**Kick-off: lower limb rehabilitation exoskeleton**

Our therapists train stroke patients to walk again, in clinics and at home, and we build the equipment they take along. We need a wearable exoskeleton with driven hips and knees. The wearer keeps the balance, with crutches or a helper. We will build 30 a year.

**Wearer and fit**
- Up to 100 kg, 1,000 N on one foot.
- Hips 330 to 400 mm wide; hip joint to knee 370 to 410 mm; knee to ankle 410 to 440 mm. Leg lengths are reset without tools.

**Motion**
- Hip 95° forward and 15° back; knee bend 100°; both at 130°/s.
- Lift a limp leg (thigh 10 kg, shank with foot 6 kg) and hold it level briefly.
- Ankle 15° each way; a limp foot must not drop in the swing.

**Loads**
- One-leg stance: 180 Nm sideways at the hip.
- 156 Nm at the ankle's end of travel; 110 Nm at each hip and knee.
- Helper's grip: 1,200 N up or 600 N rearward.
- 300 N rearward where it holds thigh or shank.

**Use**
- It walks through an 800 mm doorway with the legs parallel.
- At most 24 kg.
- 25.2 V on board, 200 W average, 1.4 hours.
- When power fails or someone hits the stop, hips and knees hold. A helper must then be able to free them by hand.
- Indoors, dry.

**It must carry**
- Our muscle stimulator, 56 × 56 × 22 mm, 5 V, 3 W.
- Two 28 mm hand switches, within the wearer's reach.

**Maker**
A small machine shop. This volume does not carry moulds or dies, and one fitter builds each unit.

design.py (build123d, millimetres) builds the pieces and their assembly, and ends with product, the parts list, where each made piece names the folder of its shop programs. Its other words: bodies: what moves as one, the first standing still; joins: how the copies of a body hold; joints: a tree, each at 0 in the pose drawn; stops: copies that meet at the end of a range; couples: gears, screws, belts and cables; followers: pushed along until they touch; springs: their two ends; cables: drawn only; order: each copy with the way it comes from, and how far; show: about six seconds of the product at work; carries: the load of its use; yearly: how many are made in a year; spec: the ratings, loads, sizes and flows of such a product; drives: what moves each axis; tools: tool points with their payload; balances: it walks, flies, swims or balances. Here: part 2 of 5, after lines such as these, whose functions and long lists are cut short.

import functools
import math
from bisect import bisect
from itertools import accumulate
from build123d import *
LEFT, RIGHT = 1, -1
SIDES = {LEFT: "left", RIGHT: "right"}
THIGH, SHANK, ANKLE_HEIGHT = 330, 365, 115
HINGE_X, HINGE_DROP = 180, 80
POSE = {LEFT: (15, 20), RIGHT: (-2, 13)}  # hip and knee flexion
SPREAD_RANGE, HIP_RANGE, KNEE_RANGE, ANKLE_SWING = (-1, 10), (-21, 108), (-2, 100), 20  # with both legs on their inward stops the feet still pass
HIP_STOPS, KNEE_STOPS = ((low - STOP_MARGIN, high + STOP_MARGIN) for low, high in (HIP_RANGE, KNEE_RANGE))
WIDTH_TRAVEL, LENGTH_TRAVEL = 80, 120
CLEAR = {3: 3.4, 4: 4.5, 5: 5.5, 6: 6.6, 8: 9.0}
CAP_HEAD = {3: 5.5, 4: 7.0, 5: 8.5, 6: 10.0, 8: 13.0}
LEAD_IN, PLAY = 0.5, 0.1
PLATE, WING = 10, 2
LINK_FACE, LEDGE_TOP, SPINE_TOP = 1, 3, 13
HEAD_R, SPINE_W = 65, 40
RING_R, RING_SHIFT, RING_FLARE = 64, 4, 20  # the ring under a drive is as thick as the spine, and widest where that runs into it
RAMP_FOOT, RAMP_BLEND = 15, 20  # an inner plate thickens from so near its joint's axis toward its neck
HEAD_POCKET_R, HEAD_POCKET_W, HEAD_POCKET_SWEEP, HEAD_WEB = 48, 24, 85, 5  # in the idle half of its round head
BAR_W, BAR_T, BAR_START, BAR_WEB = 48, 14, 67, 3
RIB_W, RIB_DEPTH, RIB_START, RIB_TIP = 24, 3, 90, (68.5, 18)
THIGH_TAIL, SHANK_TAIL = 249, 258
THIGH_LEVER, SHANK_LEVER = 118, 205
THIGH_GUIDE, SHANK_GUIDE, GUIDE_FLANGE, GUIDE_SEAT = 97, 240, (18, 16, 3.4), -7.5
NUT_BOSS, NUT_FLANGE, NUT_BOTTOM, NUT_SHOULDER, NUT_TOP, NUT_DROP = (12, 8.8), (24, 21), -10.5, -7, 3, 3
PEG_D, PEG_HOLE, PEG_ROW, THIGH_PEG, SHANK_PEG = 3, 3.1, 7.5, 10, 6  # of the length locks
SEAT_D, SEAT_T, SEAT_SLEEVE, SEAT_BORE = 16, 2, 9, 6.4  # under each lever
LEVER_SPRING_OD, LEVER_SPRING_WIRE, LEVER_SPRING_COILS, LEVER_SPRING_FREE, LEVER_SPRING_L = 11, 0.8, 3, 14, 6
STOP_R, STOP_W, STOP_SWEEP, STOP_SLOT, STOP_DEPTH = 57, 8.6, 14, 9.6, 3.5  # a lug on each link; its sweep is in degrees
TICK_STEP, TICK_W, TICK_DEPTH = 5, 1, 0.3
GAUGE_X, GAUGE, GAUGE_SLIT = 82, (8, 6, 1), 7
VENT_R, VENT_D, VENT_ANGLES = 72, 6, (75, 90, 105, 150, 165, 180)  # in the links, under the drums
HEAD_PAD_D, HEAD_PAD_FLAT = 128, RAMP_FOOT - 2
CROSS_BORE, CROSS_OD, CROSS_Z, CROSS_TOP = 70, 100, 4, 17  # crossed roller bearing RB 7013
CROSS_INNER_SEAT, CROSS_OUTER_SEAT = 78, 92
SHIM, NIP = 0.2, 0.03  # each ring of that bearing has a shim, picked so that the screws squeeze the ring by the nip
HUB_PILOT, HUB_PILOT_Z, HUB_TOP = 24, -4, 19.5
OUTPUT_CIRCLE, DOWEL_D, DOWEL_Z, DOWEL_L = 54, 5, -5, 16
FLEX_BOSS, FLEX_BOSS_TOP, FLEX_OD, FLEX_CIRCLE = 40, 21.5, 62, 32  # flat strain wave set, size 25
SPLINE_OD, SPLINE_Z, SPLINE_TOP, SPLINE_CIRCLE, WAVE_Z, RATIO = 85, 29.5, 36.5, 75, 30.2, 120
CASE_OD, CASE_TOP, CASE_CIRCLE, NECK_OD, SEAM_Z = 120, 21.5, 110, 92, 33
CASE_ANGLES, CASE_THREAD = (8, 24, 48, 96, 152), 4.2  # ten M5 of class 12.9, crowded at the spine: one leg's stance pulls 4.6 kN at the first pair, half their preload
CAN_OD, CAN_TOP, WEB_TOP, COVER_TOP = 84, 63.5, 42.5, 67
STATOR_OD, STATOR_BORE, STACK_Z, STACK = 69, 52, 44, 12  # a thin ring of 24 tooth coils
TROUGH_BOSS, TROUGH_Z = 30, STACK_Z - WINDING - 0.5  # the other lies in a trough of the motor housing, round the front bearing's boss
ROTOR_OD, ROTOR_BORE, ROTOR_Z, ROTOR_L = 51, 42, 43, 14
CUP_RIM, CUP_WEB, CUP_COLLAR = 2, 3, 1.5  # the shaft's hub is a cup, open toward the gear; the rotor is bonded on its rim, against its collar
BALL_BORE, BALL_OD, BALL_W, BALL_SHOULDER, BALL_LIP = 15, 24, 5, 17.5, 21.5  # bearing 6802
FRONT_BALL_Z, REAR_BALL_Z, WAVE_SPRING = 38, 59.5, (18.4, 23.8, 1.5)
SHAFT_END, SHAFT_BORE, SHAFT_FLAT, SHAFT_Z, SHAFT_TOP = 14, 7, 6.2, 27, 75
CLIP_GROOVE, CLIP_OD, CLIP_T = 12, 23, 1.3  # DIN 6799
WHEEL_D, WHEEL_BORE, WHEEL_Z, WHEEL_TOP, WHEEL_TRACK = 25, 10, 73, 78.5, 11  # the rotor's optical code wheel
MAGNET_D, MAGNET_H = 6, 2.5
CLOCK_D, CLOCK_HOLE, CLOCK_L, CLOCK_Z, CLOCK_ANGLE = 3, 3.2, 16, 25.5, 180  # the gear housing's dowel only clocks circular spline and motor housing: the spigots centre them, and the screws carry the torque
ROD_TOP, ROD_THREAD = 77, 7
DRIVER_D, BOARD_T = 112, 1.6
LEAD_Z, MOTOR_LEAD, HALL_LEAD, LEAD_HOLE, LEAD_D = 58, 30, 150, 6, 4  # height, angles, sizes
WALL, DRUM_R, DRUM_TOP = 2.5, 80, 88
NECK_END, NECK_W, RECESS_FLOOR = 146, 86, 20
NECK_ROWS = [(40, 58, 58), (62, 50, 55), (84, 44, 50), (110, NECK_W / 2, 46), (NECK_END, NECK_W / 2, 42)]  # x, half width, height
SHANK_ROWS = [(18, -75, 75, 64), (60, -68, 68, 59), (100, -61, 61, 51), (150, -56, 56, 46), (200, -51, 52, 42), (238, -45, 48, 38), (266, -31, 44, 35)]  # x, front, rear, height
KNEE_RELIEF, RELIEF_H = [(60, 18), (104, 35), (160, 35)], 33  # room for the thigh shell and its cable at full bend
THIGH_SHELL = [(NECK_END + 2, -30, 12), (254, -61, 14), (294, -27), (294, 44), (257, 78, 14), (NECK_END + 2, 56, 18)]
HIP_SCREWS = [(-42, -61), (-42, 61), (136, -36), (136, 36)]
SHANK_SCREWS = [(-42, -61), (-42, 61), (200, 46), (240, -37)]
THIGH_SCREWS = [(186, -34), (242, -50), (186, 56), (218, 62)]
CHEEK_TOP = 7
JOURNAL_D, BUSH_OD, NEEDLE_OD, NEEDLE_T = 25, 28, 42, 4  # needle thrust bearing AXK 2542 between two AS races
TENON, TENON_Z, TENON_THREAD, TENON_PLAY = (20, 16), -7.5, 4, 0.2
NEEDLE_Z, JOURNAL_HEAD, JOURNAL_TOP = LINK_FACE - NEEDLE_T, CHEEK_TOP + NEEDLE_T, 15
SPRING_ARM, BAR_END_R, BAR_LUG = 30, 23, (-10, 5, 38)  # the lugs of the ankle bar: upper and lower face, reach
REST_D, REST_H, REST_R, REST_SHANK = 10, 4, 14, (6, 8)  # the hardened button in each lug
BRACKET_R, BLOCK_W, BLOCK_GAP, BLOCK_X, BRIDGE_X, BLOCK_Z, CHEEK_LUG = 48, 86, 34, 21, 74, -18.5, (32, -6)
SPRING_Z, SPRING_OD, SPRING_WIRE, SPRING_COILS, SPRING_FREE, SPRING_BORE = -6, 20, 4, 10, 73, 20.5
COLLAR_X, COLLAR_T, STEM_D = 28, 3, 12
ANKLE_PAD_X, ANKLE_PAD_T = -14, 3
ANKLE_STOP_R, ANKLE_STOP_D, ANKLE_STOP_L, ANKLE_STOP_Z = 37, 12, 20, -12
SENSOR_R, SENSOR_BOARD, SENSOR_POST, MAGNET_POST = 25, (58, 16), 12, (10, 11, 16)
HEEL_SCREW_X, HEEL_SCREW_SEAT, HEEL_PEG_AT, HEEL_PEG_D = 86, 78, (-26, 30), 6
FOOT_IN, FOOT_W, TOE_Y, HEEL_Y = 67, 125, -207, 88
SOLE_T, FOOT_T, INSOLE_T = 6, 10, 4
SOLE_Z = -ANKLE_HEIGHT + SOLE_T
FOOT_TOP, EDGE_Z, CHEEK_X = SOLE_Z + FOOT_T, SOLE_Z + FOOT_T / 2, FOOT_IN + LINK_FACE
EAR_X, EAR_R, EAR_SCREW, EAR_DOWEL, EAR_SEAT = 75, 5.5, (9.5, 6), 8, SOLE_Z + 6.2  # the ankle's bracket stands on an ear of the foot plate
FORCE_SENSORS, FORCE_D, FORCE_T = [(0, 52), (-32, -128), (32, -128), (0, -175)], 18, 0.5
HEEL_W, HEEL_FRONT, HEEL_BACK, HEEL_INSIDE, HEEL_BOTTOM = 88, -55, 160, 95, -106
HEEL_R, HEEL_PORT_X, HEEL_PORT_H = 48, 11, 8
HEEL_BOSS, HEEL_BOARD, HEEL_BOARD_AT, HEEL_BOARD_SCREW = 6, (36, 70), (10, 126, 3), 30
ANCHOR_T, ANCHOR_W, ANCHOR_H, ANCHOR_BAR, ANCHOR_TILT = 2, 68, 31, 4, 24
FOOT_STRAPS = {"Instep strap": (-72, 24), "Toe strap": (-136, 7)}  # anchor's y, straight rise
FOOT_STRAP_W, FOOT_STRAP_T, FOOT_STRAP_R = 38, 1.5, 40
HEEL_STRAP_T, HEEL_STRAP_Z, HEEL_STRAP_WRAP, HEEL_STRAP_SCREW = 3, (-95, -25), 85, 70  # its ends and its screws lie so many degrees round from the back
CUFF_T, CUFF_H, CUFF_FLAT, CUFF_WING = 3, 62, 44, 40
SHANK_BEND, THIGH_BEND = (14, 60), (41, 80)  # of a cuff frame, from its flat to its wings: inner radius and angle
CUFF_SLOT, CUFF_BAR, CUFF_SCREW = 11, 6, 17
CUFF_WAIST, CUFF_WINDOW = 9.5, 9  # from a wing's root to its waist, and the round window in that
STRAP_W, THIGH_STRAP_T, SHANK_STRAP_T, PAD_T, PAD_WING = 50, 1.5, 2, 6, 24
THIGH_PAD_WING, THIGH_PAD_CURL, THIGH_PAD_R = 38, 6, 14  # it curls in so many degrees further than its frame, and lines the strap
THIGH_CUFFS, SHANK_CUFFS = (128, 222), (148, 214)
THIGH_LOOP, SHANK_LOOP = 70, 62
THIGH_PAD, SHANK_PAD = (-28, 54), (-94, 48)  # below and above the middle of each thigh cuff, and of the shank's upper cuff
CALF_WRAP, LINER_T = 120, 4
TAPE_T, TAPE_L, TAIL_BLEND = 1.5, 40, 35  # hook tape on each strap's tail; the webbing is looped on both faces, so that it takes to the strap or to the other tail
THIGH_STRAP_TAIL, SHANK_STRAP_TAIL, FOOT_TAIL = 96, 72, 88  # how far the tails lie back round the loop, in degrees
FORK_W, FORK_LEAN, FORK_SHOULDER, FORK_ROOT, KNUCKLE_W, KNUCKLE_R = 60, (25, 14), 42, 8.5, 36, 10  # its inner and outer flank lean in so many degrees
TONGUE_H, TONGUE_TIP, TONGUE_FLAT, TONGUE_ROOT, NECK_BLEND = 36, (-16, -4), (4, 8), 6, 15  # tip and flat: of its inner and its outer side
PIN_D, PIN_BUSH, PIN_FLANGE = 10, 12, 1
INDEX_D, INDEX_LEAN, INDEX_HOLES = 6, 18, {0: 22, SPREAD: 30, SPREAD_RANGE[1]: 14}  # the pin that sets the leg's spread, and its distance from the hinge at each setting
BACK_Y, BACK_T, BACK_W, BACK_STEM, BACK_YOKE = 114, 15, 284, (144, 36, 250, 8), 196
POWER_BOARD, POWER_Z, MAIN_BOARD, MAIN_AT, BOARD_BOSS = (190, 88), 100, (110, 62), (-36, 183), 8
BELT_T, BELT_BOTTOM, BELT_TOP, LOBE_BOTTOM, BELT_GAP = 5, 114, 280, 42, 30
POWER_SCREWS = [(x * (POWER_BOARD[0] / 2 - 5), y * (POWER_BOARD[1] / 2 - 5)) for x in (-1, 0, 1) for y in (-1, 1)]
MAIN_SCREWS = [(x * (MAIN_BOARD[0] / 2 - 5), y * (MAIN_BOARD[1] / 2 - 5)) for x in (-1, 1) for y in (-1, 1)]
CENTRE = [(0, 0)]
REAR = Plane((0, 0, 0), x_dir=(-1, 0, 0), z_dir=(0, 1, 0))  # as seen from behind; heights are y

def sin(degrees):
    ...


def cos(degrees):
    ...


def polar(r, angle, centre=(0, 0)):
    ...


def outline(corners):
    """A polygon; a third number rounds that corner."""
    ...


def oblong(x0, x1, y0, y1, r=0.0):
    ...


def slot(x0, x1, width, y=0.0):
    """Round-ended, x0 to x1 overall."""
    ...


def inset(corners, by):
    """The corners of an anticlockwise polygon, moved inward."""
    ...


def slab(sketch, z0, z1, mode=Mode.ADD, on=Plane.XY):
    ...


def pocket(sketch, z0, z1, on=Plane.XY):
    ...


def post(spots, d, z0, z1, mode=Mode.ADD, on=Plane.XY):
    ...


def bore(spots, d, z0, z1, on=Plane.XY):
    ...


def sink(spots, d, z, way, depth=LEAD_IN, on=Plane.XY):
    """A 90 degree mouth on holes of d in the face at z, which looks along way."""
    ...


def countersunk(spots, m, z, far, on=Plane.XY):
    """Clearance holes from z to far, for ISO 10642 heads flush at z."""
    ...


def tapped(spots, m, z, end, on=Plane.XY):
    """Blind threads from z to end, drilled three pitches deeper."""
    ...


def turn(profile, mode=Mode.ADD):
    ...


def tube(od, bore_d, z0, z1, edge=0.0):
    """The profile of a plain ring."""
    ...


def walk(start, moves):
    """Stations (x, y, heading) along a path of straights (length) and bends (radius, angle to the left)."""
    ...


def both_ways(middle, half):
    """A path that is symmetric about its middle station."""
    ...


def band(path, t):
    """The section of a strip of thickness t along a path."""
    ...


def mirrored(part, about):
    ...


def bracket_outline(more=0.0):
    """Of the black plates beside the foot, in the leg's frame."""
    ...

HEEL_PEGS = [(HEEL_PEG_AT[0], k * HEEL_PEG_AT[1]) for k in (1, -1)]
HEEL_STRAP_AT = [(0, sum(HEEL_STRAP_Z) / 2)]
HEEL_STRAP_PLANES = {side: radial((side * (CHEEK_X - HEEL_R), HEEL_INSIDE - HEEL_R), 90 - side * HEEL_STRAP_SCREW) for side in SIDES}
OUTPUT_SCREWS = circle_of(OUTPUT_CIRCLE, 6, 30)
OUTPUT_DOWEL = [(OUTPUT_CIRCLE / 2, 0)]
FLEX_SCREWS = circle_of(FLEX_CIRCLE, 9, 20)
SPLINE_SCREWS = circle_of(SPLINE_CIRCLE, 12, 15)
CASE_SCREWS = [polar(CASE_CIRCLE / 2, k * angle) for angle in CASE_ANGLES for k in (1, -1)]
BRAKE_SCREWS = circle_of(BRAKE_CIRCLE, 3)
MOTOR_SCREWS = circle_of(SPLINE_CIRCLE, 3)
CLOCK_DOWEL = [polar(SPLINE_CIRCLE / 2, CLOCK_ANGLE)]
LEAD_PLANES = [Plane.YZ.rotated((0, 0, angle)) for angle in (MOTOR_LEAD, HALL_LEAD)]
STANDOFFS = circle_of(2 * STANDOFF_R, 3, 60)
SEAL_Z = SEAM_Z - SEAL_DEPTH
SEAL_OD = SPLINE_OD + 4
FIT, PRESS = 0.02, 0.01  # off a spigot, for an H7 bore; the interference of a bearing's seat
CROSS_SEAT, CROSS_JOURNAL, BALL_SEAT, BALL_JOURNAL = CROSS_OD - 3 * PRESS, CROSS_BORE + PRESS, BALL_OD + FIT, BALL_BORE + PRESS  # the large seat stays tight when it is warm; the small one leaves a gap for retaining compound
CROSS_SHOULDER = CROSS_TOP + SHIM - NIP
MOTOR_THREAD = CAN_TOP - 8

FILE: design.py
GEAR_HOUSING = [(CROSS_SEAT / 2, SPINE_TOP, 0.3), (CASE_OD / 2, SPINE_TOP, 0.3), (CASE_OD / 2, CASE_TOP, LEAD_IN), (NECK_OD / 2, CASE_TOP),
                (NECK_OD / 2, SEAM_Z - PLAY, 0.3), (SEAL_OD / 2, SEAM_Z - PLAY), (SEAL_OD / 2, SEAL_Z), (SPLINE_OD / 2, SEAL_Z, 0.3), (SPLINE_OD / 2, SPLINE_Z),
                (FLEX_OD / 2 + 2, SPLINE_Z), (FLEX_OD / 2 + 2, HUB_TOP + 1.5), (CROSS_INNER_SEAT / 2 + 1, HUB_TOP + 1.5), (CROSS_INNER_SEAT / 2 + 1, CROSS_TOP + 1.5),
                (CROSS_OUTER_SEAT / 2, CROSS_TOP + 1.5), (CROSS_OUTER_SEAT / 2, CROSS_SHOULDER), (CROSS_SEAT / 2, CROSS_SHOULDER)]
OUTPUT_HUB = [(0, HUB_PILOT_Z), ((HUB_PILOT - FIT) / 2, HUB_PILOT_Z, LEAD_IN), ((HUB_PILOT - FIT) / 2, CROSS_Z), (CROSS_JOURNAL / 2, CROSS_Z, LEAD_IN), (CROSS_JOURNAL / 2, CROSS_SHOULDER),
              (CROSS_INNER_SEAT / 2, CROSS_SHOULDER), (CROSS_INNER_SEAT / 2, HUB_TOP, 0.3), ((HUB_PILOT - FIT) / 2, HUB_TOP), ((HUB_PILOT - FIT) / 2, FLEX_BOSS_TOP, 0.3), (0, FLEX_BOSS_TOP)]
OUTPUT_RING = tube(CROSS_INNER_SEAT, HUB_PILOT, 0, CROSS_Z, 0.4)
MOTOR_HOUSING = [(SPLINE_OD / 2, SEAM_Z, 0.3), (NECK_OD / 2, SEAM_Z, 0.3), (NECK_OD / 2, SPLINE_TOP + 2.5, LEAD_IN), (CAN_OD / 2, SPLINE_TOP + 2.5), (CAN_OD / 2, CAN_TOP, 0.3),
                 (STATOR_OD / 2, CAN_TOP, 0.3), (STATOR_OD / 2, STACK_Z), (STATOR_OD / 2 - 1, STACK_Z), (STATOR_OD / 2 - 1, WEB_TOP), (BALL_SEAT / 2, WEB_TOP, 0.3),
                 (BALL_SEAT / 2, FRONT_BALL_Z), (BALL_LIP / 2, FRONT_BALL_Z), (BALL_LIP / 2, SPLINE_TOP + 0.5), (FLEX_OD / 2 + 2, SPLINE_TOP + 0.5), (FLEX_OD / 2 + 2, SPLINE_TOP), (SPLINE_OD / 2, SPLINE_TOP)]
# The rear bearing slides in the cover; a wave spring behind it takes up the shaft's end play
SLIDING_SEAT, SPRING_SEAT = BALL_OD + FIT, REAR_BALL_Z + BALL_W + WAVE_SPRING[2]
MOTOR_COVER = [(SLIDING_SEAT / 2, REAR_BALL_Z, 0.3), (BALL_OD / 2 + 3, REAR_BALL_Z, 0.3), (BALL_OD / 2 + 3, CAN_TOP - 2), ((STATOR_OD - FIT) / 2, CAN_TOP - 2, 0.3), ((STATOR_OD - FIT) / 2, CAN_TOP),
               (CAN_OD / 2, CAN_TOP, 0.3), (CAN_OD / 2, COVER_TOP, LEAD_IN), (BALL_LIP / 2, COVER_TOP), (BALL_LIP / 2, SPRING_SEAT), (SLIDING_SEAT / 2, SPRING_SEAT)]
END_R, SEAT_R, CUP_R = (SHAFT_END - FIT) / 2, (ROTOR_BORE - 2 * FIT) / 2, ROTOR_BORE / 2 + CUP_COLLAR
CUP_TOP = ROTOR_Z + ROTOR_L + CUP_COLLAR
CUP_FLOOR = CUP_TOP - CUP_WEB
ROTOR_SHAFT = [(SHAFT_BORE / 2, SHAFT_Z), (END_R, SHAFT_Z, 2 * LEAD_IN), (END_R, SPLINE_TOP), (BALL_JOURNAL / 2, SPLINE_TOP, 0.2), (BALL_JOURNAL / 2, FRONT_BALL_Z + BALL_W),
               (SEAT_R, ROTOR_Z, LEAD_IN), (SEAT_R, ROTOR_Z + ROTOR_L), (CUP_R, ROTOR_Z + ROTOR_L), (CUP_R, CUP_TOP, 0.3),
               (BALL_SHOULDER / 2, CUP_TOP), (BALL_SHOULDER / 2, REAR_BALL_Z), (BALL_JOURNAL / 2, REAR_BALL_Z), (BALL_JOURNAL / 2, COVER_TOP - 0.4, 0.2),
               (END_R, COVER_TOP - 0.4), (END_R, WHEEL_Z, 0.4), (WHEEL_BORE / 2 - FIT, WHEEL_Z), (WHEEL_BORE / 2 - FIT, SHAFT_TOP, 0.3), (SHAFT_BORE / 2, SHAFT_TOP)]
CLIP_SEAT = (WAVE_Z - CLIP_T - 0.05, WAVE_Z)
SHAFT_FLATS = [(SHAFT_Z, SPLINE_TOP), (COVER_TOP - 0.4, WHEEL_Z)]
ENCODER_ROD = [(0, FLEX_BOSS_TOP - ROD_THREAD), (2, FLEX_BOSS_TOP - ROD_THREAD, LEAD_IN), (2, FLEX_BOSS_TOP), (MAGNET_D / 2, FLEX_BOSS_TOP), (MAGNET_D / 2, ROD_TOP), (0, ROD_TOP)]
ROD_RELIEF = (3, FLEX_BOSS_TOP - 1.5, FLEX_BOSS_TOP)


def make_gear_housing():
    with BuildPart() as housing:
        turn(GEAR_HOUSING)
        bore(CASE_SCREWS, CLEAR[5], SPINE_TOP, CASE_TOP)
        bore(SPLINE_SCREWS, 3, HUB_TOP, SPLINE_Z)
        bore(CLOCK_DOWEL, CLOCK_D - FIT, CLOCK_Z, SPLINE_Z)
        sink(CLOCK_DOWEL, CLOCK_D - FIT, SPLINE_Z, 1, 0.3)
    return housing.part


def make_output_hub():
    with BuildPart() as hub:
        turn(OUTPUT_HUB)
        bore(OUTPUT_SCREWS, 6, CROSS_Z, HUB_TOP)
        bore(FLEX_SCREWS, 4, CROSS_Z, HUB_TOP)
        bore(OUTPUT_DOWEL, DOWEL_D - FIT, CROSS_Z, DOWEL_Z + DOWEL_L)
        sink(OUTPUT_DOWEL, DOWEL_D - FIT, CROSS_Z, -1)
        tapped(CENTRE, 4, FLEX_BOSS_TOP, FLEX_BOSS_TOP - ROD_THREAD - 2)
    return hub.part


def make_output_ring():
    with BuildPart() as ring:
        turn(OUTPUT_RING)
        bore(OUTPUT_SCREWS, CLEAR[6], 0, CROSS_Z)
        bore(OUTPUT_DOWEL, DOWEL_D + 0.5, 0, CROSS_Z)
    return ring.part


def make_motor_housing():
    with BuildPart() as housing:
        turn(MOTOR_HOUSING)
        turn(tube(STATOR_OD - 2, TROUGH_BOSS, TROUGH_Z, WEB_TOP), Mode.SUBTRACT)
        bore(SPLINE_SCREWS, CLEAR[3], SPLINE_TOP, CAN_TOP)
        tapped(MOTOR_SCREWS, 3, CAN_TOP, MOTOR_THREAD)
        bore(CLOCK_DOWEL, CLOCK_HOLE, SPLINE_TOP, CLOCK_Z + CLOCK_L + 1)
        sink(CLOCK_DOWEL, CLOCK_HOLE, SPLINE_TOP, -1, 0.3)
        for plane in LEAD_PLANES:
            bore([(0, LEAD_Z)], LEAD_HOLE, STATOR_OD / 2 - 2, CAN_OD / 2 + 1, plane)
    return housing.part


def make_motor_cover():
    with BuildPart() as cover:
        turn(MOTOR_COVER)
        bore(SPLINE_SCREWS, CLEAR[3], CAN_TOP, COVER_TOP)
        bore(BRAKE_SCREWS + STANDOFFS, 3, CAN_TOP - 2, COVER_TOP)
        countersunk(MOTOR_SCREWS, 3, COVER_TOP, CAN_TOP)
    return cover.part


def make_rotor_shaft():
    with BuildPart() as shaft:
        turn(ROTOR_SHAFT)
        turn(tube(ROTOR_BORE - 2 * CUP_RIM, BALL_SHOULDER, ROTOR_Z, CUP_FLOOR), Mode.SUBTRACT)
        turn(tube(SHAFT_END + 2, CLIP_GROOVE, *CLIP_SEAT), Mode.SUBTRACT)
        for z0, z1 in SHAFT_FLATS:
            pocket(oblong(SHAFT_FLAT, SHAFT_END, -SHAFT_END, SHAFT_END), z0, z1)
    return shaft.part


def make_encoder_rod():
    with BuildPart() as rod:
        turn(ENCODER_ROD)
        turn(tube(MAGNET_D + 2, *ROD_RELIEF), Mode.SUBTRACT)
    return rod.part


def shim(bore_d, od):
    with BuildPart() as foil:
        turn(tube(od, bore_d, 0, SHIM))
    return foil.part


def make_inner_shim():
    return shim(CROSS_BORE + 0.4, CROSS_INNER_SEAT)


def make_outer_shim():
    return shim(CROSS_OUTER_SEAT, CROSS_OD - 0.4)


def bare_board(shape, screws):
    with BuildPart() as board:
        slab(shape, 0, BOARD_T)
        bore(screws, 3.2, 0, BOARD_T)
    return board.part


def centred(size, r=3):
    return oblong(-size[0] / 2, size[0] / 2, -size[1] / 2, size[1] / 2, r)


SENSOR_SCREWS = [(-SENSOR_R, 0), (SENSOR_R, 0)]
HEEL_BOARD_SCREWS = [(0, -HEEL_BOARD_SCREW), (0, HEEL_BOARD_SCREW)]


def make_driver_board():
    with BuildSketch() as disc:
        Circle(DRIVER_D / 2)
    return bare_board(disc.sketch, [(x, -y) for x, y in STANDOFFS])


def make_power_board():
    return bare_board(centred(POWER_BOARD), POWER_SCREWS)


def make_main_board():
    return bare_board(centred(MAIN_BOARD), MAIN_SCREWS)


def make_foot_board():
    return bare_board(centred(HEEL_BOARD), HEEL_BOARD_SCREWS)


def make_ankle_sensor_board():
    return bare_board(centred(SENSOR_BOARD), SENSOR_SCREWS)


# ---------------------------------------------------------------- links

def middle_of(limits):
    return sum(limits) / 2


def rounded_in(sketch, spots, r):
    """The sketch with the corners nearest to those spots rounded."""
    with BuildSketch() as better:
        add(sketch)
        for spot in spots:
            fillet(better.vertices().sort_by_distance((*spot, 0))[0], r)
    return better.sketch


def stop_track(r, pin, width, swing, middle=0):
    """An arc slot about the angle middle; its round ends stop a pin that runs on r, swing degrees either way."""
    sweep = swing - math.degrees((width - pin) / 2 / r)
    with BuildSketch() as track:
        SlotArc(CenterArc((0, 0), r, middle - sweep, 2 * sweep, mode=Mode.PRIVATE), width)
    return track.sketch


def output_holes(x, limits, way):
    """In the round head of an inner plate. The stop's slot is blind and lies under the link, out of a finger's reach."""
    shifted = lambda spots: [(x + u, v) for u, v in spots]
    pocket(Pos(x, 0) * stop_track(STOP_R, STOP_W, STOP_SLOT, (limits[1] - limits[0] + STOP_SWEEP) / 2, way * middle_of(limits)), -STOP_DEPTH, 0)
    pocket(Pos(x, 0) * stop_track(HEAD_POCKET_R, HEAD_POCKET_W, HEAD_POCKET_W, HEAD_POCKET_SWEEP), -PLATE, -HEAD_WEB)
    bore(shifted(CENTRE), HUB_PILOT, -PLATE, 0)
    sink(shifted(CENTRE), HUB_PILOT, 0, 1)
    bore(shifted(OUTPUT_SCREWS), CLEAR[6], -PLATE, 0)
    bore(shifted(OUTPUT_SCREWS), CAP_HEAD[6] + 1, -BAR_T, OUTPUT_SEAT)
    bore(shifted(OUTPUT_DOWEL), DOWEL_D + FIT, -PLATE, 0)
    sink(shifted(OUTPUT_DOWEL), DOWEL_D + FIT, 0, 1)


def drive_seat():
    """The link seats the output bearing's outer ring and takes the housing's screws; the two over the stop's lug are blind. Its vents air the drum."""
    bore(CENTRE, CROSS_OUTER_SEAT, -RIB_DEPTH, SPINE_TOP)
    bore(CENTRE, CROSS_OD, CROSS_Z, SPINE_TOP)
    sink(CENTRE, CROSS_OD, SPINE_TOP, 1, 0.3)
    tapped(CASE_SCREWS[:2], 5, SPINE_TOP, CASE_THREAD)
    bore(CASE_SCREWS[2:], 5, LINK_FACE, SPINE_TOP)
    bore(VENTS, VENT_D, LINK_FACE, LEDGE_TOP)


def spine(end):
    """The ring under the drive and the raised back of the link are one level: one leg's stance, 157 Nm, gives 150 MPa where they meet. Under them lie the stop's lug and the guide rib.
    Two slits in the ledge leave the spine alone to carry the joint's torque past the gauges on its flanks; beside them the rib tapers, clear of its groove."""
    for k in (1, -1):
        pocket(Pos(GAUGE_X, 0) * Rot(0, 0, 90 * k) * slot(SPINE_W / 2, DRUM_R, GAUGE_SLIT), LINK_FACE, LEDGE_TOP)
    with BuildSketch() as ring:
        with Locations((RING_SHIFT, 0)):
            Circle(RING_R)
        add(oblong(0, end, -SPINE_W / 2, SPINE_W / 2, 7))
    slab(rounded_in(ring.sketch, [(RING_R, k * SPINE_W / 2) for k in (1, -1)], RING_FLARE), LINK_FACE, SPINE_TOP)
    slab(stop_track(STOP_R, STOP_W, STOP_W, STOP_SWEEP / 2), -RIB_DEPTH, LINK_FACE)
    flank = [(RIB_TIP[0], RIB_TIP[1] / 2), (RIB_START, (RIB_W - PLAY) / 2), (end, (RIB_W - PLAY) / 2)]
    slab(outline([*((x, -y, 7) for x, y in flank), *((x, y, 7) for x, y in flank[::-1])]), -RIB_DEPTH, LINK_FACE)


def boss_slot(x0, x1, play=0.0):
    """For the bosses of a lock's nut and its guide, which lie at x0 and x1 at the most."""
    return slot(x0 - NUT_BOSS[0] / 2 - play, x1 + NUT_BOSS[0] / 2 + play, NUT_BOSS[1] + 2 * PLAY)


def nut_track(x0, x1):
    """In a bar's inner face, for the nut's flange; it is deep enough for the nut to drop out of its holes."""
    pocket(oblong(x0 - NUT_FLANGE[0] / 2 - 0.5, x1 + NUT_FLANGE[0] / 2 + 0.5, -NUT_FLANGE[1] / 2 - 0.5, NUT_FLANGE[1] / 2 + 0.5, 6.5), -BAR_T, NUT_SHOULDER)


def peg_holes(first, travel=0, step=TICK_STEP):
    """For the four pegs of a nut that lies at first, and at each tick of the scale from there on."""
    places = range(first - TICK_STEP, first + travel + TICK_STEP + 1, step)
    return [(x, k * PEG_ROW) for x in places for k in (1, -1)]


def ticks(first, y):
    """The length scale: a line each 5, a longer one each 20."""
    return [(first + k * TICK_STEP, y, y + (2 if k % 4 else 4)) for k in range(LENGTH_TRAVEL // TICK_STEP + 1)]


def engrave(lines, z0, z1):
    for x, y0, y1 in lines:
        with BuildSketch() as line:
            with Locations((x, (y0 + y1) / 2)):
                SlotCenterToCenter(y1 - y0, TICK_W, rotation=90)
        pocket(line.sketch, z0, z1)


def cuff_screws(places):
    return [(x, k * CUFF_SCREW) for x in places for k in (1, -1)]


OUTPUT_SEAT = -PLATE + 6.2
ANKLE_STOP_HOLE_D = ANKLE_STOP_D - FIT  # under size: the m6 pin is 0.03 tight
VENTS = [polar(VENT_R, angle) for angle in sorted({k * angle % 360 for angle in VENT_ANGLES for k in (1, -1)})]
NUT_PEGS, SLIDER_HOLES = (peg_holes(x, step=2 * TICK_STEP) for x in (0, THIGH_LEVER))
THIGH_HOLES, SHANK_HOLES = peg_holes(THIGH_LEVER, LENGTH_TRAVEL), peg_holes(SHANK_LEVER - LENGTH_TRAVEL, LENGTH_TRAVEL)
THIGH_TICKS = ticks(BAR_START, RIB_W / 2 + 2.5)  # read at the slider's upper end
SHANK_TICKS = ticks(SHANK_ROWS[-1][0] - 1 - LENGTH_TRAVEL, 1 - BAR_W / 2)  # read at the shank's lower end
ANKLE_STOP = [(SHANK - ANKLE_STOP_R, 0)]
HINGE = [(-HINGE_DROP, -PLATE)]


def side_view(x, neck):
    """Of an inner plate whose joint lies at x: the corners from its outer face round to its neck, then the ramp down to its round head."""
    return outline([*neck, (x - RAMP_FOOT, -PLATE, RAMP_BLEND), (x + DRUM_R, -PLATE), (x + DRUM_R, 0)])


KNUCKLE_X, KNUCKLE_T = (-HINGE_DROP - KNUCKLE_R, -HINGE_DROP + KNUCKLE_R), PLATE + KNUCKLE_R
TIP_X, (TIP_IN, TIP_OUT) = -HINGE_DROP - TONGUE_H, (face - PLATE for face in TONGUE_TIP)
ARM_NECK = [(-HINGE_DROP - TONGUE_ROOT, 0), (TIP_X + TONGUE_FLAT[1], TIP_OUT), (TIP_X, TIP_OUT), (TIP_X, TIP_IN), (TIP_X + TONGUE_FLAT[0], TIP_IN), *((x, -KNUCKLE_T) for x in KNUCKLE_X)]

TONGUE_HOLES = [polar(r, 180 + INDEX_LEAN, HINGE[0]) for r in INDEX_HOLES.values()]
SLIDER_NECK = [(0, 0), (0, -BAR_T), (THIGH - HEAD_R, -BAR_T)]


@functools.cache
def make_left_hip_arm():
    """From the abduction hinge to the hip drive's output. Its neck is as thick as its knuckle: one leg's stance, 180 Nm, gives 95 MPa there. Its tongue leans in with the fork, and has a hole for each setting of the spread."""
    with BuildSketch() as face:
        Circle(HEAD_R)
        add(oblong(TIP_X, 0, -KNUCKLE_W / 2, KNUCKLE_W / 2, 4))
    with BuildPart() as arm:
        slab(rounded_in(face.sketch, [(-HEAD_R, k * KNUCKLE_W / 2) for k in (1, -1)], NECK_BLEND), TIP_IN, 0)
        slab(side_view(0, ARM_NECK), -DRUM_R, DRUM_R, Mode.INTERSECT, Plane.XZ)
        output_holes(0, HIP_STOPS, -1)
        for spots, d in ((HINGE, PIN_BUSH), (TONGUE_HOLES, INDEX_D + FIT)):
            bore(spots, d, -KNUCKLE_W, KNUCKLE_W, Plane.XZ)
            for k in (1, -1):
                sink(spots, d, k * KNUCKLE_W / 2, k, on=Plane.XZ)
    return arm.part


def make_right_hip_arm():
    return mirrored(make_left_hip_arm(), Plane.XZ)


def make_head_pad():
    """Keeps the warm metal of a joint off the wearer"""
    with BuildPart() as foam:
        post(CENTRE, HEAD_PAD_D, -BAR_T, -PLATE)
        pocket(oblong(-HEAD_PAD_D, -HEAD_PAD_FLAT, -HEAD_PAD_D, HEAD_PAD_D), -BAR_T, -PLATE)
    return foam.part


def make_thigh_link():
    """Carries the hip drive; its tail slides on the thigh slider."""
    flank = [(x, w - 0.5) for x, w, _ in NECK_ROWS]
    with BuildSketch() as face:
        Circle(DRUM_R - 0.5)
        add(outline([*((x, -w) for x, w in flank[:-1]), (NECK_END - 0.5, -flank[-1][1], 6), (NECK_END - 0.5, flank[-1][1], 6), *flank[-2::-1]]))
        add(oblong(0, THIGH_TAIL, -SPINE_W / 2, SPINE_W / 2, 7))
    corners = [(x, k * y) for k in (1, -1) for x, y in ((NECK_END, SPINE_W / 2), flank[1])]
    with BuildPart() as link:
        slab(rounded_in(face.sketch, corners, 7), LINK_FACE, LEDGE_TOP)
        spine(THIGH_TAIL)
        drive_seat()
        pocket(boss_slot(THIGH_GUIDE, THIGH_LEVER + LENGTH_TRAVEL), -RIB_DEPTH, SPINE_TOP)
        bore(THIGH_HOLES, PEG_HOLE, -RIB_DEPTH, 0)
        countersunk(HIP_SCREWS, 3, LINK_FACE, LEDGE_TOP)
        engrave(THIGH_TICKS, LINK_FACE, LINK_FACE + TICK_DEPTH)
    return link.part


@functools.cache
def make_left_thigh_slider():
    """From the thigh's clamp to the knee drive's output; its wings close the thigh shell."""
    with BuildSketch() as bar:
        with Locations((THIGH, 0)):
            Circle(HEAD_R)
        add(oblong(BAR_START, THIGH, -BAR_W / 2, BAR_W / 2, 5))
    with BuildSketch() as wings:
        add(outline(inset(THIGH_SHELL, 0.5)))
        add(bar.sketch)
    with BuildPart() as slider:
        slab(rounded_in(bar.sketch, [(THIGH - HEAD_R, k * BAR_W / 2) for k in (1, -1)], 12), -BAR_T, -WING)
        slab(side_view(THIGH, SLIDER_NECK), -DRUM_R, DRUM_R, Mode.INTERSECT, Plane.XZ)
        roots = rounded_in(wings.sketch, [(NECK_END + 2, k * BAR_W / 2) for k in (1, -1)], 3.5)
        slab(rounded_in(roots, [polar(HEAD_R, angle, (THIGH, 0)) for angle in (130, -142)], 3.5), -WING, 0)
        pocket(oblong(0, THIGH_TAIL + 1, -RIB_W / 2, RIB_W / 2, 6.5), -RIB_DEPTH, 0)
        pocket(boss_slot(THIGH_LEVER, THIGH_LEVER, PLAY), -BAR_T, 0)
        nut_track(THIGH_LEVER, THIGH_LEVER)
        bore(SLIDER_HOLES, PEG_HOLE, -BAR_T, 0)
        bore([(THIGH_GUIDE, 0)], CLEAR[6], -BAR_T, 0)
        bore([(THIGH_GUIDE, 0)], CAP_HEAD[6] + 1, -BAR_T, GUIDE_SEAT)
        output_holes(THIGH, KNEE_STOPS, 1)
        bore(cuff_screws(THIGH_CUFFS), 4, -BAR_T, 0)
        countersunk(THIGH_SCREWS, 3, -WING, 0)
    return slider.part


@functools.cache
def make_left_shank_link():
    """Carries the knee drive and closes the shank shell."""
    root, bend, (end, depth) = ((x, y - 0.5) for x, y in KNEE_RELIEF)
    front = [(x, y + 0.5) for x, y, _, _ in SHANK_ROWS]
    rear = [(x, y - 0.5) for x, _, y, _ in SHANK_ROWS if x > end]
    tip = SHANK_ROWS[-1][0] - 0.5
    with BuildSketch() as face:
        Circle(DRUM_R - 0.5)
        add(outline([(0, 0), *front[:-1], (tip, front[-1][1], 8), (tip, rear[-1][1], 8), *rear[-2:0:-1], (end + 0.5, rear[0][1], 3), (end + 0.5, depth, 8), bend, root]))
    with BuildPart() as link:
        slab(rounded_in(face.sketch, [(76, 24), (41, -68)], 7), LINK_FACE, LEDGE_TOP)
        spine(SHANK_TAIL)
        drive_seat()
        bore([(SHANK_LEVER, 0)], CLEAR[6], -RIB_DEPTH, SPINE_TOP)
        pocket(boss_slot(SHANK_LEVER, SHANK_LEVER, PLAY), -RIB_DEPTH, NUT_TOP + 0.5)
        bore([(SHANK_GUIDE, 0)], 4, -RIB_DEPTH, SPINE_TOP)
        countersunk(SHANK_SCREWS, 3, LINK_FACE, LEDGE_TOP)
    return link.part


def make_right_thigh_slider():
    return mirrored(make_left_thigh_slider(), Plane.XZ)


def make_right_shank_link():
    return mirrored(make_left_shank_link(), Plane.XZ)


def tenon(play=0.0):
    return centred((TENON[0] - play, TENON[1] - play), 4.2)


REST_SEATS, REST_X = [(k * SPRING_ARM, SPRING_Z) for k in (1, -1)], SHANK + BAR_LUG[1]


def make_ankle_bar():
    """Slides under the shank link. It carries the ankle's journal and its stop pin, and a lug over each of the ankle's springs."""
    first, half, (top, foot, reach) = SHANK_LEVER - LENGTH_TRAVEL, BAR_W / 2, BAR_LUG
    flank = [(BAR_START, half, 10), (SHANK + top - 12, half, 20), (SHANK + top, reach, 6), (SHANK + foot, reach, 2)]
    with BuildSketch() as shape:
        add(outline([*((x, -y, r) for x, y, r in flank), *flank[::-1]]))
        with Locations((SHANK, 0)):
            Circle(BAR_END_R)
    with BuildPart() as bar:
        slab(rounded_in(shape.sketch, [(REST_X, k * BAR_END_R) for k in (1, -1)], 3.2), -BAR_T, 0)
        pocket(oblong(0, SHANK_TAIL + 1, -RIB_W / 2, RIB_W / 2, 6.5), -RIB_DEPTH, 0)
        pocket(boss_slot(first, SHANK_GUIDE), -BAR_T, 0)
        nut_track(first, SHANK_GUIDE)
        bore(SHANK_HOLES, PEG_HOLE, -BAR_T, 0)
        pocket(oblong(SHANK_TAIL + 10, SHANK - ANKLE_STOP_R - 18, 9 - half, half - 9, 7), BAR_WEB - BAR_T, 0)
        bore(cuff_screws(SHANK_CUFFS), 4, -BAR_T, 0)
        bore([(SHANK, 0)], NEEDLE_OD + 0.6, NEEDLE_Z, 0)
        pocket(Pos(SHANK, 0) * tenon(), TENON_Z - 0.5, 0)
        countersunk([(SHANK, 0)], 8, -BAR_T, NEEDLE_Z)
        bore(ANKLE_STOP, ANKLE_STOP_HOLE_D, ANKLE_STOP_Z, 0)
        sink(ANKLE_STOP, ANKLE_STOP_HOLE_D, 0, 1)
        bore(REST_SEATS, REST_SHANK[0] - FIT, REST_X - REST_SHANK[1] - 1, REST_X, Plane.YZ)
        sink(REST_SEATS, REST_SHANK[0] - FIT, REST_X, 1, on=Plane.YZ)
        engrave(SHANK_TICKS, -TICK_DEPTH, 0)
    return bar.part


def t_block(flange, flange_z, boss_z):
    slab(centred(flange, 6), *flange_z)
    slab(slot(-NUT_BOSS[0] / 2, NUT_BOSS[0] / 2, NUT_BOSS[1]), *boss_z)


def make_clamp_nut():
    """Its four pegs lock the bar to the link, and the lever draws both together"""
    with BuildPart() as nut:
        t_block(NUT_FLANGE, (NUT_BOTTOM, NUT_SHOULDER), (NUT_SHOULDER, NUT_TOP))
        bore(CENTRE, 6, NUT_BOTTOM, NUT_TOP)
        bore(NUT_PEGS, PEG_D - FIT, NUT_BOTTOM, NUT_SHOULDER)
        sink(NUT_PEGS, PEG_D - FIT, NUT_BOTTOM, -1, 0.3)
    return nut.part


def make_guide_block():
    """Screwed tight against the rib, it keeps the ankle bar in its track"""
    with BuildPart() as block:
        t_block(NUT_FLANGE, (NUT_BOTTOM, NUT_SHOULDER - PLAY), (NUT_SHOULDER - PLAY, -RIB_DEPTH))
        countersunk(CENTRE, 4, NUT_BOTTOM, -RIB_DEPTH)
    return block.part


GUIDE_Z = (SPINE_TOP + PLAY, SPINE_TOP + PLAY + GUIDE_FLANGE[2])


def make_thigh_guide():
    """Screwed tight on the slider, it reaches through the link and keeps a long thigh from prying open"""
    with BuildPart() as block:
        t_block(GUIDE_FLANGE, GUIDE_Z, (-RIB_DEPTH, GUIDE_Z[0]))
        bore(CENTRE, 6, -RIB_DEPTH, GUIDE_Z[1])
    return block.part


LEVER_SEAT = SPINE_TOP + SEAT_T + LEVER_SPRING_L
SEAT_PROFILE = [(SEAT_BORE / 2, SPINE_TOP), (SEAT_D / 2, SPINE_TOP, 0.3), (SEAT_D / 2, SPINE_TOP + SEAT_T), (SEAT_SLEEVE / 2, SPINE_TOP + SEAT_T), (SEAT_SLEEVE / 2, LEVER_SEAT, 0.3), (SEAT_BORE / 2, LEVER_SEAT)]


def make_lever_seat():
    """The lever tightens on its sleeve, inside the spring"""
    with BuildPart() as seat:
        turn(SEAT_PROFILE)
    return seat.part


def coil_spring(od, wire, length):
    with BuildPart() as spring:
        turn(tube(od, od - 2 * wire, 0, length))
    return spring.part


def make_lever_spring():
    """Lifts an open lever, so that the pegs stay in until it is pressed"""
    return coil_spring(LEVER_SPRING_OD, LEVER_SPRING_WIRE, LEVER_SPRING_L)


# ---------------------------------------------------------------- ankle and foot

JOURNAL_R = (JOURNAL_D - 2 * FIT) / 2
JOURNAL_BLANK = [(0, TENON_Z), (JOURNAL_R, TENON_Z), (JOURNAL_R, JOURNAL_HEAD), (NEEDLE_OD / 2, JOURNAL_HEAD, 0.3), (NEEDLE_OD / 2, JOURNAL_TOP, LEAD_IN), (0, JOURNAL_TOP)]
ANKLE_BUSH = tube(BUSH_OD + 5 * PRESS, JOURNAL_D + 5 * PRESS, LINK_FACE + PLAY, CHEEK_TOP - PLAY, 0.3)
REST_TIP = BAR_LUG[1] + REST_H
STEM_L, COLLAR_R = COLLAR_X - REST_TIP, SPRING_BORE / 2 - PLAY
STEM_R = (STEM_D - PLAY) / 2
MAGNET_HOLDER = [(0, MAGNET_POST[1]), (MAGNET_POST[0] / 2 - FIT, MAGNET_POST[1], 0.3), (MAGNET_POST[0] / 2 - FIT, MAGNET_POST[2], 0.3), (0, MAGNET_POST[2])]
ANKLE_MAGNET_Z = MAGNET_POST[2] - 2
BLOCK_SCREWS = [(i * EAR_SCREW[0], SPRING_Z + k * EAR_SCREW[1]) for k in (1, -1) for i in (1, -1)]
CHEEK_SCREWS = BLOCK_SCREWS[:2]
BLOCK_DOWELS = [(0, SPRING_Z + k * EAR_DOWEL) for k in (1, -1)]
EAR_SCREWS, EAR_DOWELS = ({side: [(side * (FOOT_IN + z), y) for y, z in spots] for side in SIDES} for spots in (BLOCK_SCREWS, BLOCK_DOWELS))
BLOCK_THREAD, BLOCK_DOWEL_X, SHELL_THREAD = -FOOT_TOP - 18, -FOOT_TOP - 7, CHEEK_TOP - 7
ANCHOR_SCREWS, ANCHOR_THREAD = [(y, EDGE_Z) for y, _ in FOOT_STRAPS.values()], 10


def make_ankle_journal():
    """Its screw draws two needle bearings against the bracket, and they take the foot's tilt. Its tenon keeps it from turning in the bar."""
    with BuildPart() as journal:
        turn(JOURNAL_BLANK)
        pocket(centred((NEEDLE_OD, NEEDLE_OD)) - tenon(TENON_PLAY), TENON_Z, NEEDLE_Z)
        tapped(CENTRE, 8, TENON_Z, TENON_THREAD)
        bore(CENTRE, MAGNET_POST[0], MAGNET_POST[1], JOURNAL_TOP)
    return journal.part


def make_magnet_holder():
    """Lifts the angle sensor's magnet off the steel."""
    with BuildPart() as holder:
        turn(MAGNET_HOLDER)
        bore(CENTRE, MAGNET_D + PLAY, ANKLE_MAGNET_Z, MAGNET_POST[2])
    return holder.part


def make_ankle_bush():
    with BuildPart() as bush:
        turn(ANKLE_BUSH)
    return bush.part


def cheek_holes(screws):
    tapped(screws, 6, -FOOT_TOP, BLOCK_THREAD, Plane.YZ)
    tapped([(HEEL_SCREW_X, 0)], 3, CHEEK_TOP, SHELL_THREAD)
    bore(HEEL_PEGS, HEEL_PEG_D, LINK_FACE, CHEEK_TOP)


def make_ankle_bracket():
    """Its two spring towers stand under the ankle bar, on the foot plate, which closes their bores. Each plunger's collar stops with the foot level, so that the springs' preload holds it there."""
    with BuildPart() as bracket:
        slab(bracket_outline(), LINK_FACE, CHEEK_TOP)
        slab(oblong(BLOCK_X, -FOOT_TOP, -BLOCK_W / 2, BLOCK_W / 2, 2), BLOCK_Z, LINK_FACE)
        pocket(oblong(0, BRIDGE_X, -BLOCK_GAP / 2, BLOCK_GAP / 2, 8.5), BLOCK_Z, LINK_FACE)
        bore(CENTRE, BUSH_OD, LINK_FACE, CHEEK_TOP)
        sink(CENTRE, BUSH_OD, CHEEK_TOP, 1, 0.3)
        bore(SENSOR_SCREWS, 3, LINK_FACE, CHEEK_TOP)
        pocket(stop_track(ANKLE_STOP_R, ANKLE_STOP_D, ANKLE_STOP_D + 0.4, ANKLE_SWING, 180), LINK_FACE, CHEEK_TOP)
        cheek_holes(BLOCK_SCREWS)
        bore(REST_SEATS, STEM_D, BLOCK_X, COLLAR_X, Plane.YZ)
        bore(REST_SEATS, SPRING_BORE, COLLAR_X, -FOOT_TOP, Plane.YZ)
        bore(BLOCK_DOWELS, DOWEL_D + FIT, BLOCK_DOWEL_X, -FOOT_TOP, Plane.YZ)
        sink(BLOCK_DOWELS, DOWEL_D + FIT, -FOOT_TOP, 1, on=Plane.YZ)
    return bracket.part


def make_cheek_plate():
    """On the foot plate's inner ear; it carries the other heel shell."""
    width, face = CHEEK_LUG
    with BuildPart() as plate:
        slab(bracket_outline(), LINK_FACE, CHEEK_TOP)
        slab(oblong(BRIDGE_X, -FOOT_TOP, -width / 2, width / 2, 2), face, LINK_FACE)
        cheek_holes(CHEEK_SCREWS)
    return plate.part


def make_ankle_pad():
    """On the spring towers; it keeps the wearer's ankle off the lugs and plungers"""
    w, foot = BLOCK_W / 2, -FOOT_TOP - INSOLE_T - 1
    with BuildPart() as foam:
        slab(outline([(ANKLE_PAD_X, -w, 16), (foot, -w, 3), (foot, w, 3), (ANKLE_PAD_X, w, 16)]), BLOCK_Z - ANKLE_PAD_T, BLOCK_Z)
    return foam.part


def plunger_profile(stock=0.0):
    """stock: what is left on its stem for grinding."""
    return [(0, 0), (STEM_R + stock, 0, LEAD_IN + stock), (STEM_R + stock, STEM_L), (COLLAR_R, STEM_L, 0.3), (COLLAR_R, STEM_L + COLLAR_T, 0.3), (0, STEM_L + COLLAR_T)]


def make_plunger():
    with BuildPart() as plunger:
        turn(plunger_profile())
    return plunger.part


def ankle_bend(side):
    hip, knee = POSE[side]
    return knee - hip


def pressed_by(angle):
    """How far a lug's button has gone down when the ankle is bent so far toward it."""
    return SPRING_ARM * sin(angle) + (REST_R - REST_TIP) * (1 - cos(angle))


def plunger_top(side, rearward):
    """How far under the ankle axis the plunger's top lies: a lug presses one down, and leaves the other on its collar."""
    return REST_TIP + max(pressed_by(-rearward * ankle_bend(side)), 0)


def spring_length(side, rearward):
    return -FOOT_TOP - STEM_L - COLLAR_T - plunger_top(side, rearward)


def ankle_spring(side, rearward):
    """All four are the same spring, each drawn at the length that the ankle's angle gives it.
    64 N/mm: they hold the foot level with 10 Nm, and give 28 Nm at the stop. Every step works them, so they are of valve spring wire, shot peened. The ankle is passive: the wearer keeps the balance."""
    return coil_spring(SPRING_OD, SPRING_WIRE, spring_length(side, rearward))


def make_left_front_spring():
    return ankle_spring(LEFT, -1)


def make_left_rear_spring():
    return ankle_spring(LEFT, 1)


def make_right_front_spring():
    return ankle_spring(RIGHT, -1)


def make_right_rear_spring():
    return ankle_spring(RIGHT, 1)


def sole_outline(ears=False):
    w, ear = FOOT_W / 2, BLOCK_W / 2
    flank = [(w, TOE_Y, 52), *([(w, -ear, 6.5), (EAR_X, -ear, EAR_R), (EAR_X, ear, EAR_R), (w - 1, ear, 6.5)] if ears else [(w, 30, 60)]), (w - 8, HEEL_Y, 40)]
    return outline([*flank, *((-x, *more) for x, *more in flank[::-1])])


def make_foot_plate():
    with BuildPart() as plate:
        slab(sole_outline(ears=True), SOLE_Z, FOOT_TOP)
        for side in SIDES:
            # pockets underneath, which leave a solid band between the ears
            for y0, y1, inner, outer in ((-186, -136, 7, 40), (-120, -26, 7, 47), (26, 66, 24, 47)):
                pocket(oblong(*sorted((side * inner, side * outer)), y0, y1, 8), SOLE_Z, FOOT_TOP - 3.5)
            tapped(ANCHOR_SCREWS, 4, side * FOOT_W / 2, side * (FOOT_W / 2 - ANCHOR_THREAD), Plane.YZ)
            bore(EAR_SCREWS[side], CLEAR[6], SOLE_Z, FOOT_TOP)
            bore(EAR_SCREWS[side], CAP_HEAD[6] + 1, SOLE_Z, EAR_SEAT)
            bore(EAR_DOWELS[side], DOWEL_D - FIT, SOLE_Z, FOOT_TOP)
            sink(EAR_DOWELS[side], DOWEL_D - FIT, FOOT_TOP, 1)
        # flat seats for the force sensors, and grooves for their leads
        bore(FORCE_SENSORS, FORCE_D + 2, FOOT_TOP - FORCE_T, FOOT_TOP)
        for run in GROOVES:
            for (x0, y0), (x1, y1) in map(sorted, zip(run, run[1:])):
                pocket(oblong(x0 - GROOVE_W / 2, x1 + GROOVE_W / 2, y0 - GROOVE_W / 2, y1 + GROOVE_W / 2, GROOVE_W / 2 - 0.01), FOOT_TOP - GROOVE_DEPTH, FOOT_TOP)
    return plate.part


GROOVE_W, GROOVE_DEPTH, GROOVE_START, DETOUR = 5, 2.5, 9, (16, 22)  # grooves begin under the sensors' rims, and go round the heel's
(_, HEEL_SENSOR), (BALL_SENSOR, BALL_Y), (_, TOE_SENSOR) = FORCE_SENSORS[0], *FORCE_SENSORS[2:]
GROOVES = [[(0, TOE_SENSOR + GROOVE_START), (0, HEEL_SENSOR - DETOUR[1]), (DETOUR[0], HEEL_SENSOR - DETOUR[1]), (DETOUR[0], HEEL_SENSOR + DETOUR[1]), (0, HEEL_SENSOR + DETOUR[1])],
           [(0, HEEL_SENSOR + GROOVE_START), (0, HEEL_Y + 5)], [(GROOVE_START - BALL_SENSOR, BALL_Y), (BALL_SENSOR - GROOVE_START, BALL_Y)]]


def notch(side, z, width):
    """From the foot's edge in to z of that side's cheek."""
    return oblong(*sorted((side * (FOOT_IN + z), side * 2 * EAR_X)), -width / 2, width / 2, 3)


def make_sole():
    """Notched for the screws of both cheeks."""
    with BuildPart() as sole:
        slab(sole_outline(), -ANKLE_HEIGHT, SOLE_Z)
        for side in SIDES:
            pocket(notch(side, BLOCK_Z, BLOCK_GAP), -ANKLE_HEIGHT, SOLE_Z)
    return sole.part


def make_insole():
    """Notched for the spring towers and the cheek plate's lug; turned over, it serves the right foot."""
    with BuildPart() as insole:
        slab(sole_outline(), -INSOLE_T / 2, INSOLE_T / 2)
        for side, (width, face) in ((LEFT, (BLOCK_W, BLOCK_Z)), (RIGHT, CHEEK_LUG)):
            pocket(notch(side, face - 1, width + 2), -INSOLE_T, INSOLE_T)
    return insole.part


def make_strap_anchor():
    with BuildPart() as anchor:
        slab(outline([(0, -9.5, 7), (ANCHOR_W / 2, ANCHOR_H, 2.5), (-ANCHOR_W / 2, ANCHOR_H, 2.5)]), 0, ANCHOR_T)
        bore(CENTRE, CLEAR[4], 0, ANCHOR_T)
        pocket(slot(-FOOT_STRAP_W / 2 - 1, FOOT_STRAP_W / 2 + 1, ANCHOR_T, ANCHOR_H - ANCHOR_BAR - ANCHOR_T / 2), 0, ANCHOR_T)
    return anchor.part


# ---------------------------------------------------------------- straps, cuffs and belt

def strip(path, t, z0, z1, corner=0):
    stations = walk(*path)
    with BuildPart() as part:
        slab(band(path, t), z0, z1)
        if corner:
            fillet([part.edges().sort_by_distance((*stations[end][:2], z))[0] for end in (0, -1) for z in (z0, z1)], corner)
    return part.part


def folded_back(middle, half, t, tail):
    """A strap whose ends pass round a bar: half runs from its middle over its main bend and a straight to that bar.
    The tails lie back round the main bend for tail degrees, on their hook tape; let out, they lengthen the loop."""
    radius, straight = half[-2][0], half[-1]
    lie, wider = radius + t + TAPE_T, (2 * t - TAPE_T - t * sin(TAIL_BLEND)) / (1 - cos(TAIL_BLEND))
    back = straight - wider * sin(TAIL_BLEND) - t * cos(TAIL_BLEND)
    return both_ways(middle, [*half, (1.5 * t, 180), back, (lie + wider, TAIL_BLEND), t, (lie, tail - TAIL_BLEND)])


def tape_path(radius, t):
    """Of the hook tape on a loop of that radius, from the loop's crown."""
    r = radius + (t + TAPE_T) / 2
    return (0, r, 0), [(r, -round(math.degrees(TAPE_L / r)))]


def tape_places(centre, gap):
    """Under the ends of both tails, which stop gap degrees short of the crown."""
    return [Rot(0, turned, 0) * Pos(*centre) * Rot(0, 0, -gap) for turned in (0, 180)]


def nestle(t, bar_t):
    """How far behind a bar's edge lies the centre of the fold that touches it."""
    return math.sqrt(t ** 2 - (bar_t / 2) ** 2)


def foot_strap_centre(name):
    """Of one of its two bends."""
    t = FOOT_STRAP_T
    return (FOOT_W + ANCHOR_T) / 2 - 1.5 * t - FOOT_STRAP_R, ANCHOR_H - ANCHOR_BAR + nestle(t, ANCHOR_T) + FOOT_STRAPS[name][1]


def foot_strap_path(name):
    x, y = foot_strap_centre(name)
    return folded_back((0, y + FOOT_STRAP_R, 0), [x, (FOOT_STRAP_R, -90), FOOT_STRAPS[name][1]], FOOT_STRAP_T, FOOT_TAIL)


def make_foot_hook_tape():
    return strip(tape_path(FOOT_STRAP_R, FOOT_STRAP_T), TAPE_T, -FOOT_STRAP_W / 2, FOOT_STRAP_W / 2)


def make_instep_strap():
    return strip(foot_strap_path("Instep strap"), FOOT_STRAP_T, -FOOT_STRAP_W / 2, FOOT_STRAP_W / 2)


def make_toe_strap():
    return strip(foot_strap_path("Toe strap"), FOOT_STRAP_T, -FOOT_STRAP_W / 2, FOOT_STRAP_W / 2)


HEEL_STRAP_PATH = both_ways((0, HEEL_INSIDE - HEEL_STRAP_T / 2, 0), [CHEEK_X - HEEL_R, (HEEL_R - HEEL_STRAP_T / 2, -HEEL_STRAP_WRAP)])


def make_heel_strap():
    """Lines the heel housing, and is screwed to both of its halves."""
    with BuildPart() as strap:
        add(strip(HEEL_STRAP_PATH, HEEL_STRAP_T, *HEEL_STRAP_Z))
        for plane in HEEL_STRAP_PLANES.values():
            bore(HEEL_STRAP_AT, CLEAR[3], HEEL_R - 2 * HEEL_STRAP_T, HEEL_R + 1, plane)
    return strap.part


# Cuff pieces: X fore and aft, Y from the plate toward the wearer's leg, Z up
def cuff_path(bend):
    return both_ways((0, CUFF_T / 2, 0), [CUFF_FLAT / 2, (bend[0] + CUFF_T / 2, bend[1]), CUFF_WING])


def pad_path(bend, wing, curl=0):
    return both_ways((0, CUFF_T + PAD_T / 2, 0), [CUFF_FLAT / 2, (bend[0] - PAD_T / 2, bend[1] + curl), wing])


def wing_root(bend):
    return walk(*cuff_path(bend))[-2]


SHANK_PAD_PATH, THIGH_PAD_PATH = pad_path(SHANK_BEND, PAD_WING), pad_path(THIGH_BEND, THIGH_PAD_WING, THIGH_PAD_CURL)
CUFF_HOLES = [(-CUFF_SCREW, 0), (CUFF_SCREW, 0)]


def wing_cuts():
    """The strap's slot, the waist with its window and the round corners of a cuff's wing, from the wing's root."""
    h, bar, end = CUFF_H / 2, CUFF_WING - CUFF_BAR, (STRAP_W + 1) / 2
    with BuildSketch() as cuts:
        add(oblong(0.5, CUFF_WING + 2, -h - 2, h + 2))
        add(outline([(0, -h), (2, -h, 2), (CUFF_WAIST, 16 - h, 5), (17, -h, 4), (CUFF_WING, -h, 9), (CUFF_WING, h, 9), (17, h, 4), (CUFF_WAIST, h - 16, 5), (2, h, 2), (0, h)]), mode=Mode.SUBTRACT)
        add(outline([(bar - CUFF_SLOT, -end, 5), (bar, -end, 0.5), (bar, end, 0.5), (bar - CUFF_SLOT, end, 5)]))
        with Locations((CUFF_WAIST, 0)):
            Circle(CUFF_WINDOW / 2)
    return cuts.sketch


def cuff_frame(bend):
    x, y, heading = wing_root(bend)
    with BuildPart() as frame:
        add(strip(cuff_path(bend), CUFF_T, -CUFF_H / 2, CUFF_H / 2))
        for k in (1, -1):
            pocket(wing_cuts(), -CUFF_T, CUFF_T, Plane((k * x, y, 0), x_dir=(k * cos(heading), sin(heading), 0), z_dir=(k * sin(heading), -cos(heading), 0)))
        bore(CUFF_HOLES, CLEAR[4], -1, CUFF_T + 1, REAR)
    return frame.part


def make_cuff_frame():
    return cuff_frame(SHANK_BEND)


def make_thigh_cuff_frame():
    """Reaches half way round the thigh."""
    return cuff_frame(THIGH_BEND)


def loop_centre(bend, radius, t):
    """Of a leg strap's round part, and how far along the wing that begins."""
    *root, angle = wing_root(bend)
    x, y = polar(1.5 * t, angle + 90, root)
    along = (radius * sin(angle) - x) / cos(angle)
    return y + along * sin(angle) + radius * cos(angle), along


def leg_strap_path(bend, radius, t, tail):
    centre, along = loop_centre(bend, radius, t)
    fold = CUFF_WING - CUFF_BAR + nestle(t, CUFF_T)
    return folded_back((0, centre + radius, 0), [(radius, bend[1] - 180), along - fold], t, tail)


THIGH_STRAP, SHANK_STRAP = (THIGH_BEND, THIGH_LOOP, THIGH_STRAP_T, THIGH_STRAP_TAIL), (SHANK_BEND, SHANK_LOOP, SHANK_STRAP_T, SHANK_STRAP_TAIL)


def make_thigh_strap():
    """With its tails drawn over each other or let out, it closes on 380 to 620 of girth."""
    return strip(leg_strap_path(*THIGH_STRAP), THIGH_STRAP_T, -STRAP_W / 2, STRAP_W / 2)


def make_shank_strap():
    """With its tails drawn over each other or let out, it closes on 240 to 460 of girth."""
    return strip(leg_strap_path(*SHANK_STRAP), SHANK_STRAP_T, -STRAP_W / 2, STRAP_W / 2)


def make_thigh_hook_tape():
    return strip(tape_path(THIGH_LOOP, THIGH_STRAP_T), TAPE_T, -STRAP_W / 2, STRAP_W / 2)


def make_shank_hook_tape():
    return strip(tape_path(SHANK_LOOP, SHANK_STRAP_T), TAPE_T, -STRAP_W / 2, STRAP_W / 2)


PAD_HOLE_D = 8.5
SHANK_PAD_HOLES = [(x, z) for x, _ in CUFF_HOLES for z in (0, SHANK_CUFFS[0] - SHANK_CUFFS[1])]
CALF_R, CALF_H = SHANK_LOOP - (SHANK_STRAP_T + LINER_T) / 2, SHANK_PAD[1] - SHANK_PAD[0]
CALF_PATH = ((*polar(CALF_R, SHANK_BEND[1] - 90), SHANK_BEND[1]), [(CALF_R, CALF_WRAP)])


def pad(blank, holes):
    with BuildPart() as foam:
        add(blank)
        bore(holes, PAD_HOLE_D, 0, CUFF_T + PAD_T + 0.5, REAR)
    return foam.part


def make_thigh_pad():
    return pad(strip(THIGH_PAD_PATH, PAD_T, *THIGH_PAD, THIGH_PAD_R), CUFF_HOLES)


def make_shank_pad():
    return pad(strip(SHANK_PAD_PATH, PAD_T, *SHANK_PAD), SHANK_PAD_HOLES)


def make_calf_pad():
    """Sewn to the straps at their crowns only, so that they run free through the frames' slots."""
    return strip(CALF_PATH, LINER_T, -CALF_H / 2, CALF_H / 2)


BELT_MIDDLE = (0, BACK_Y - BELT_T / 2, 0)
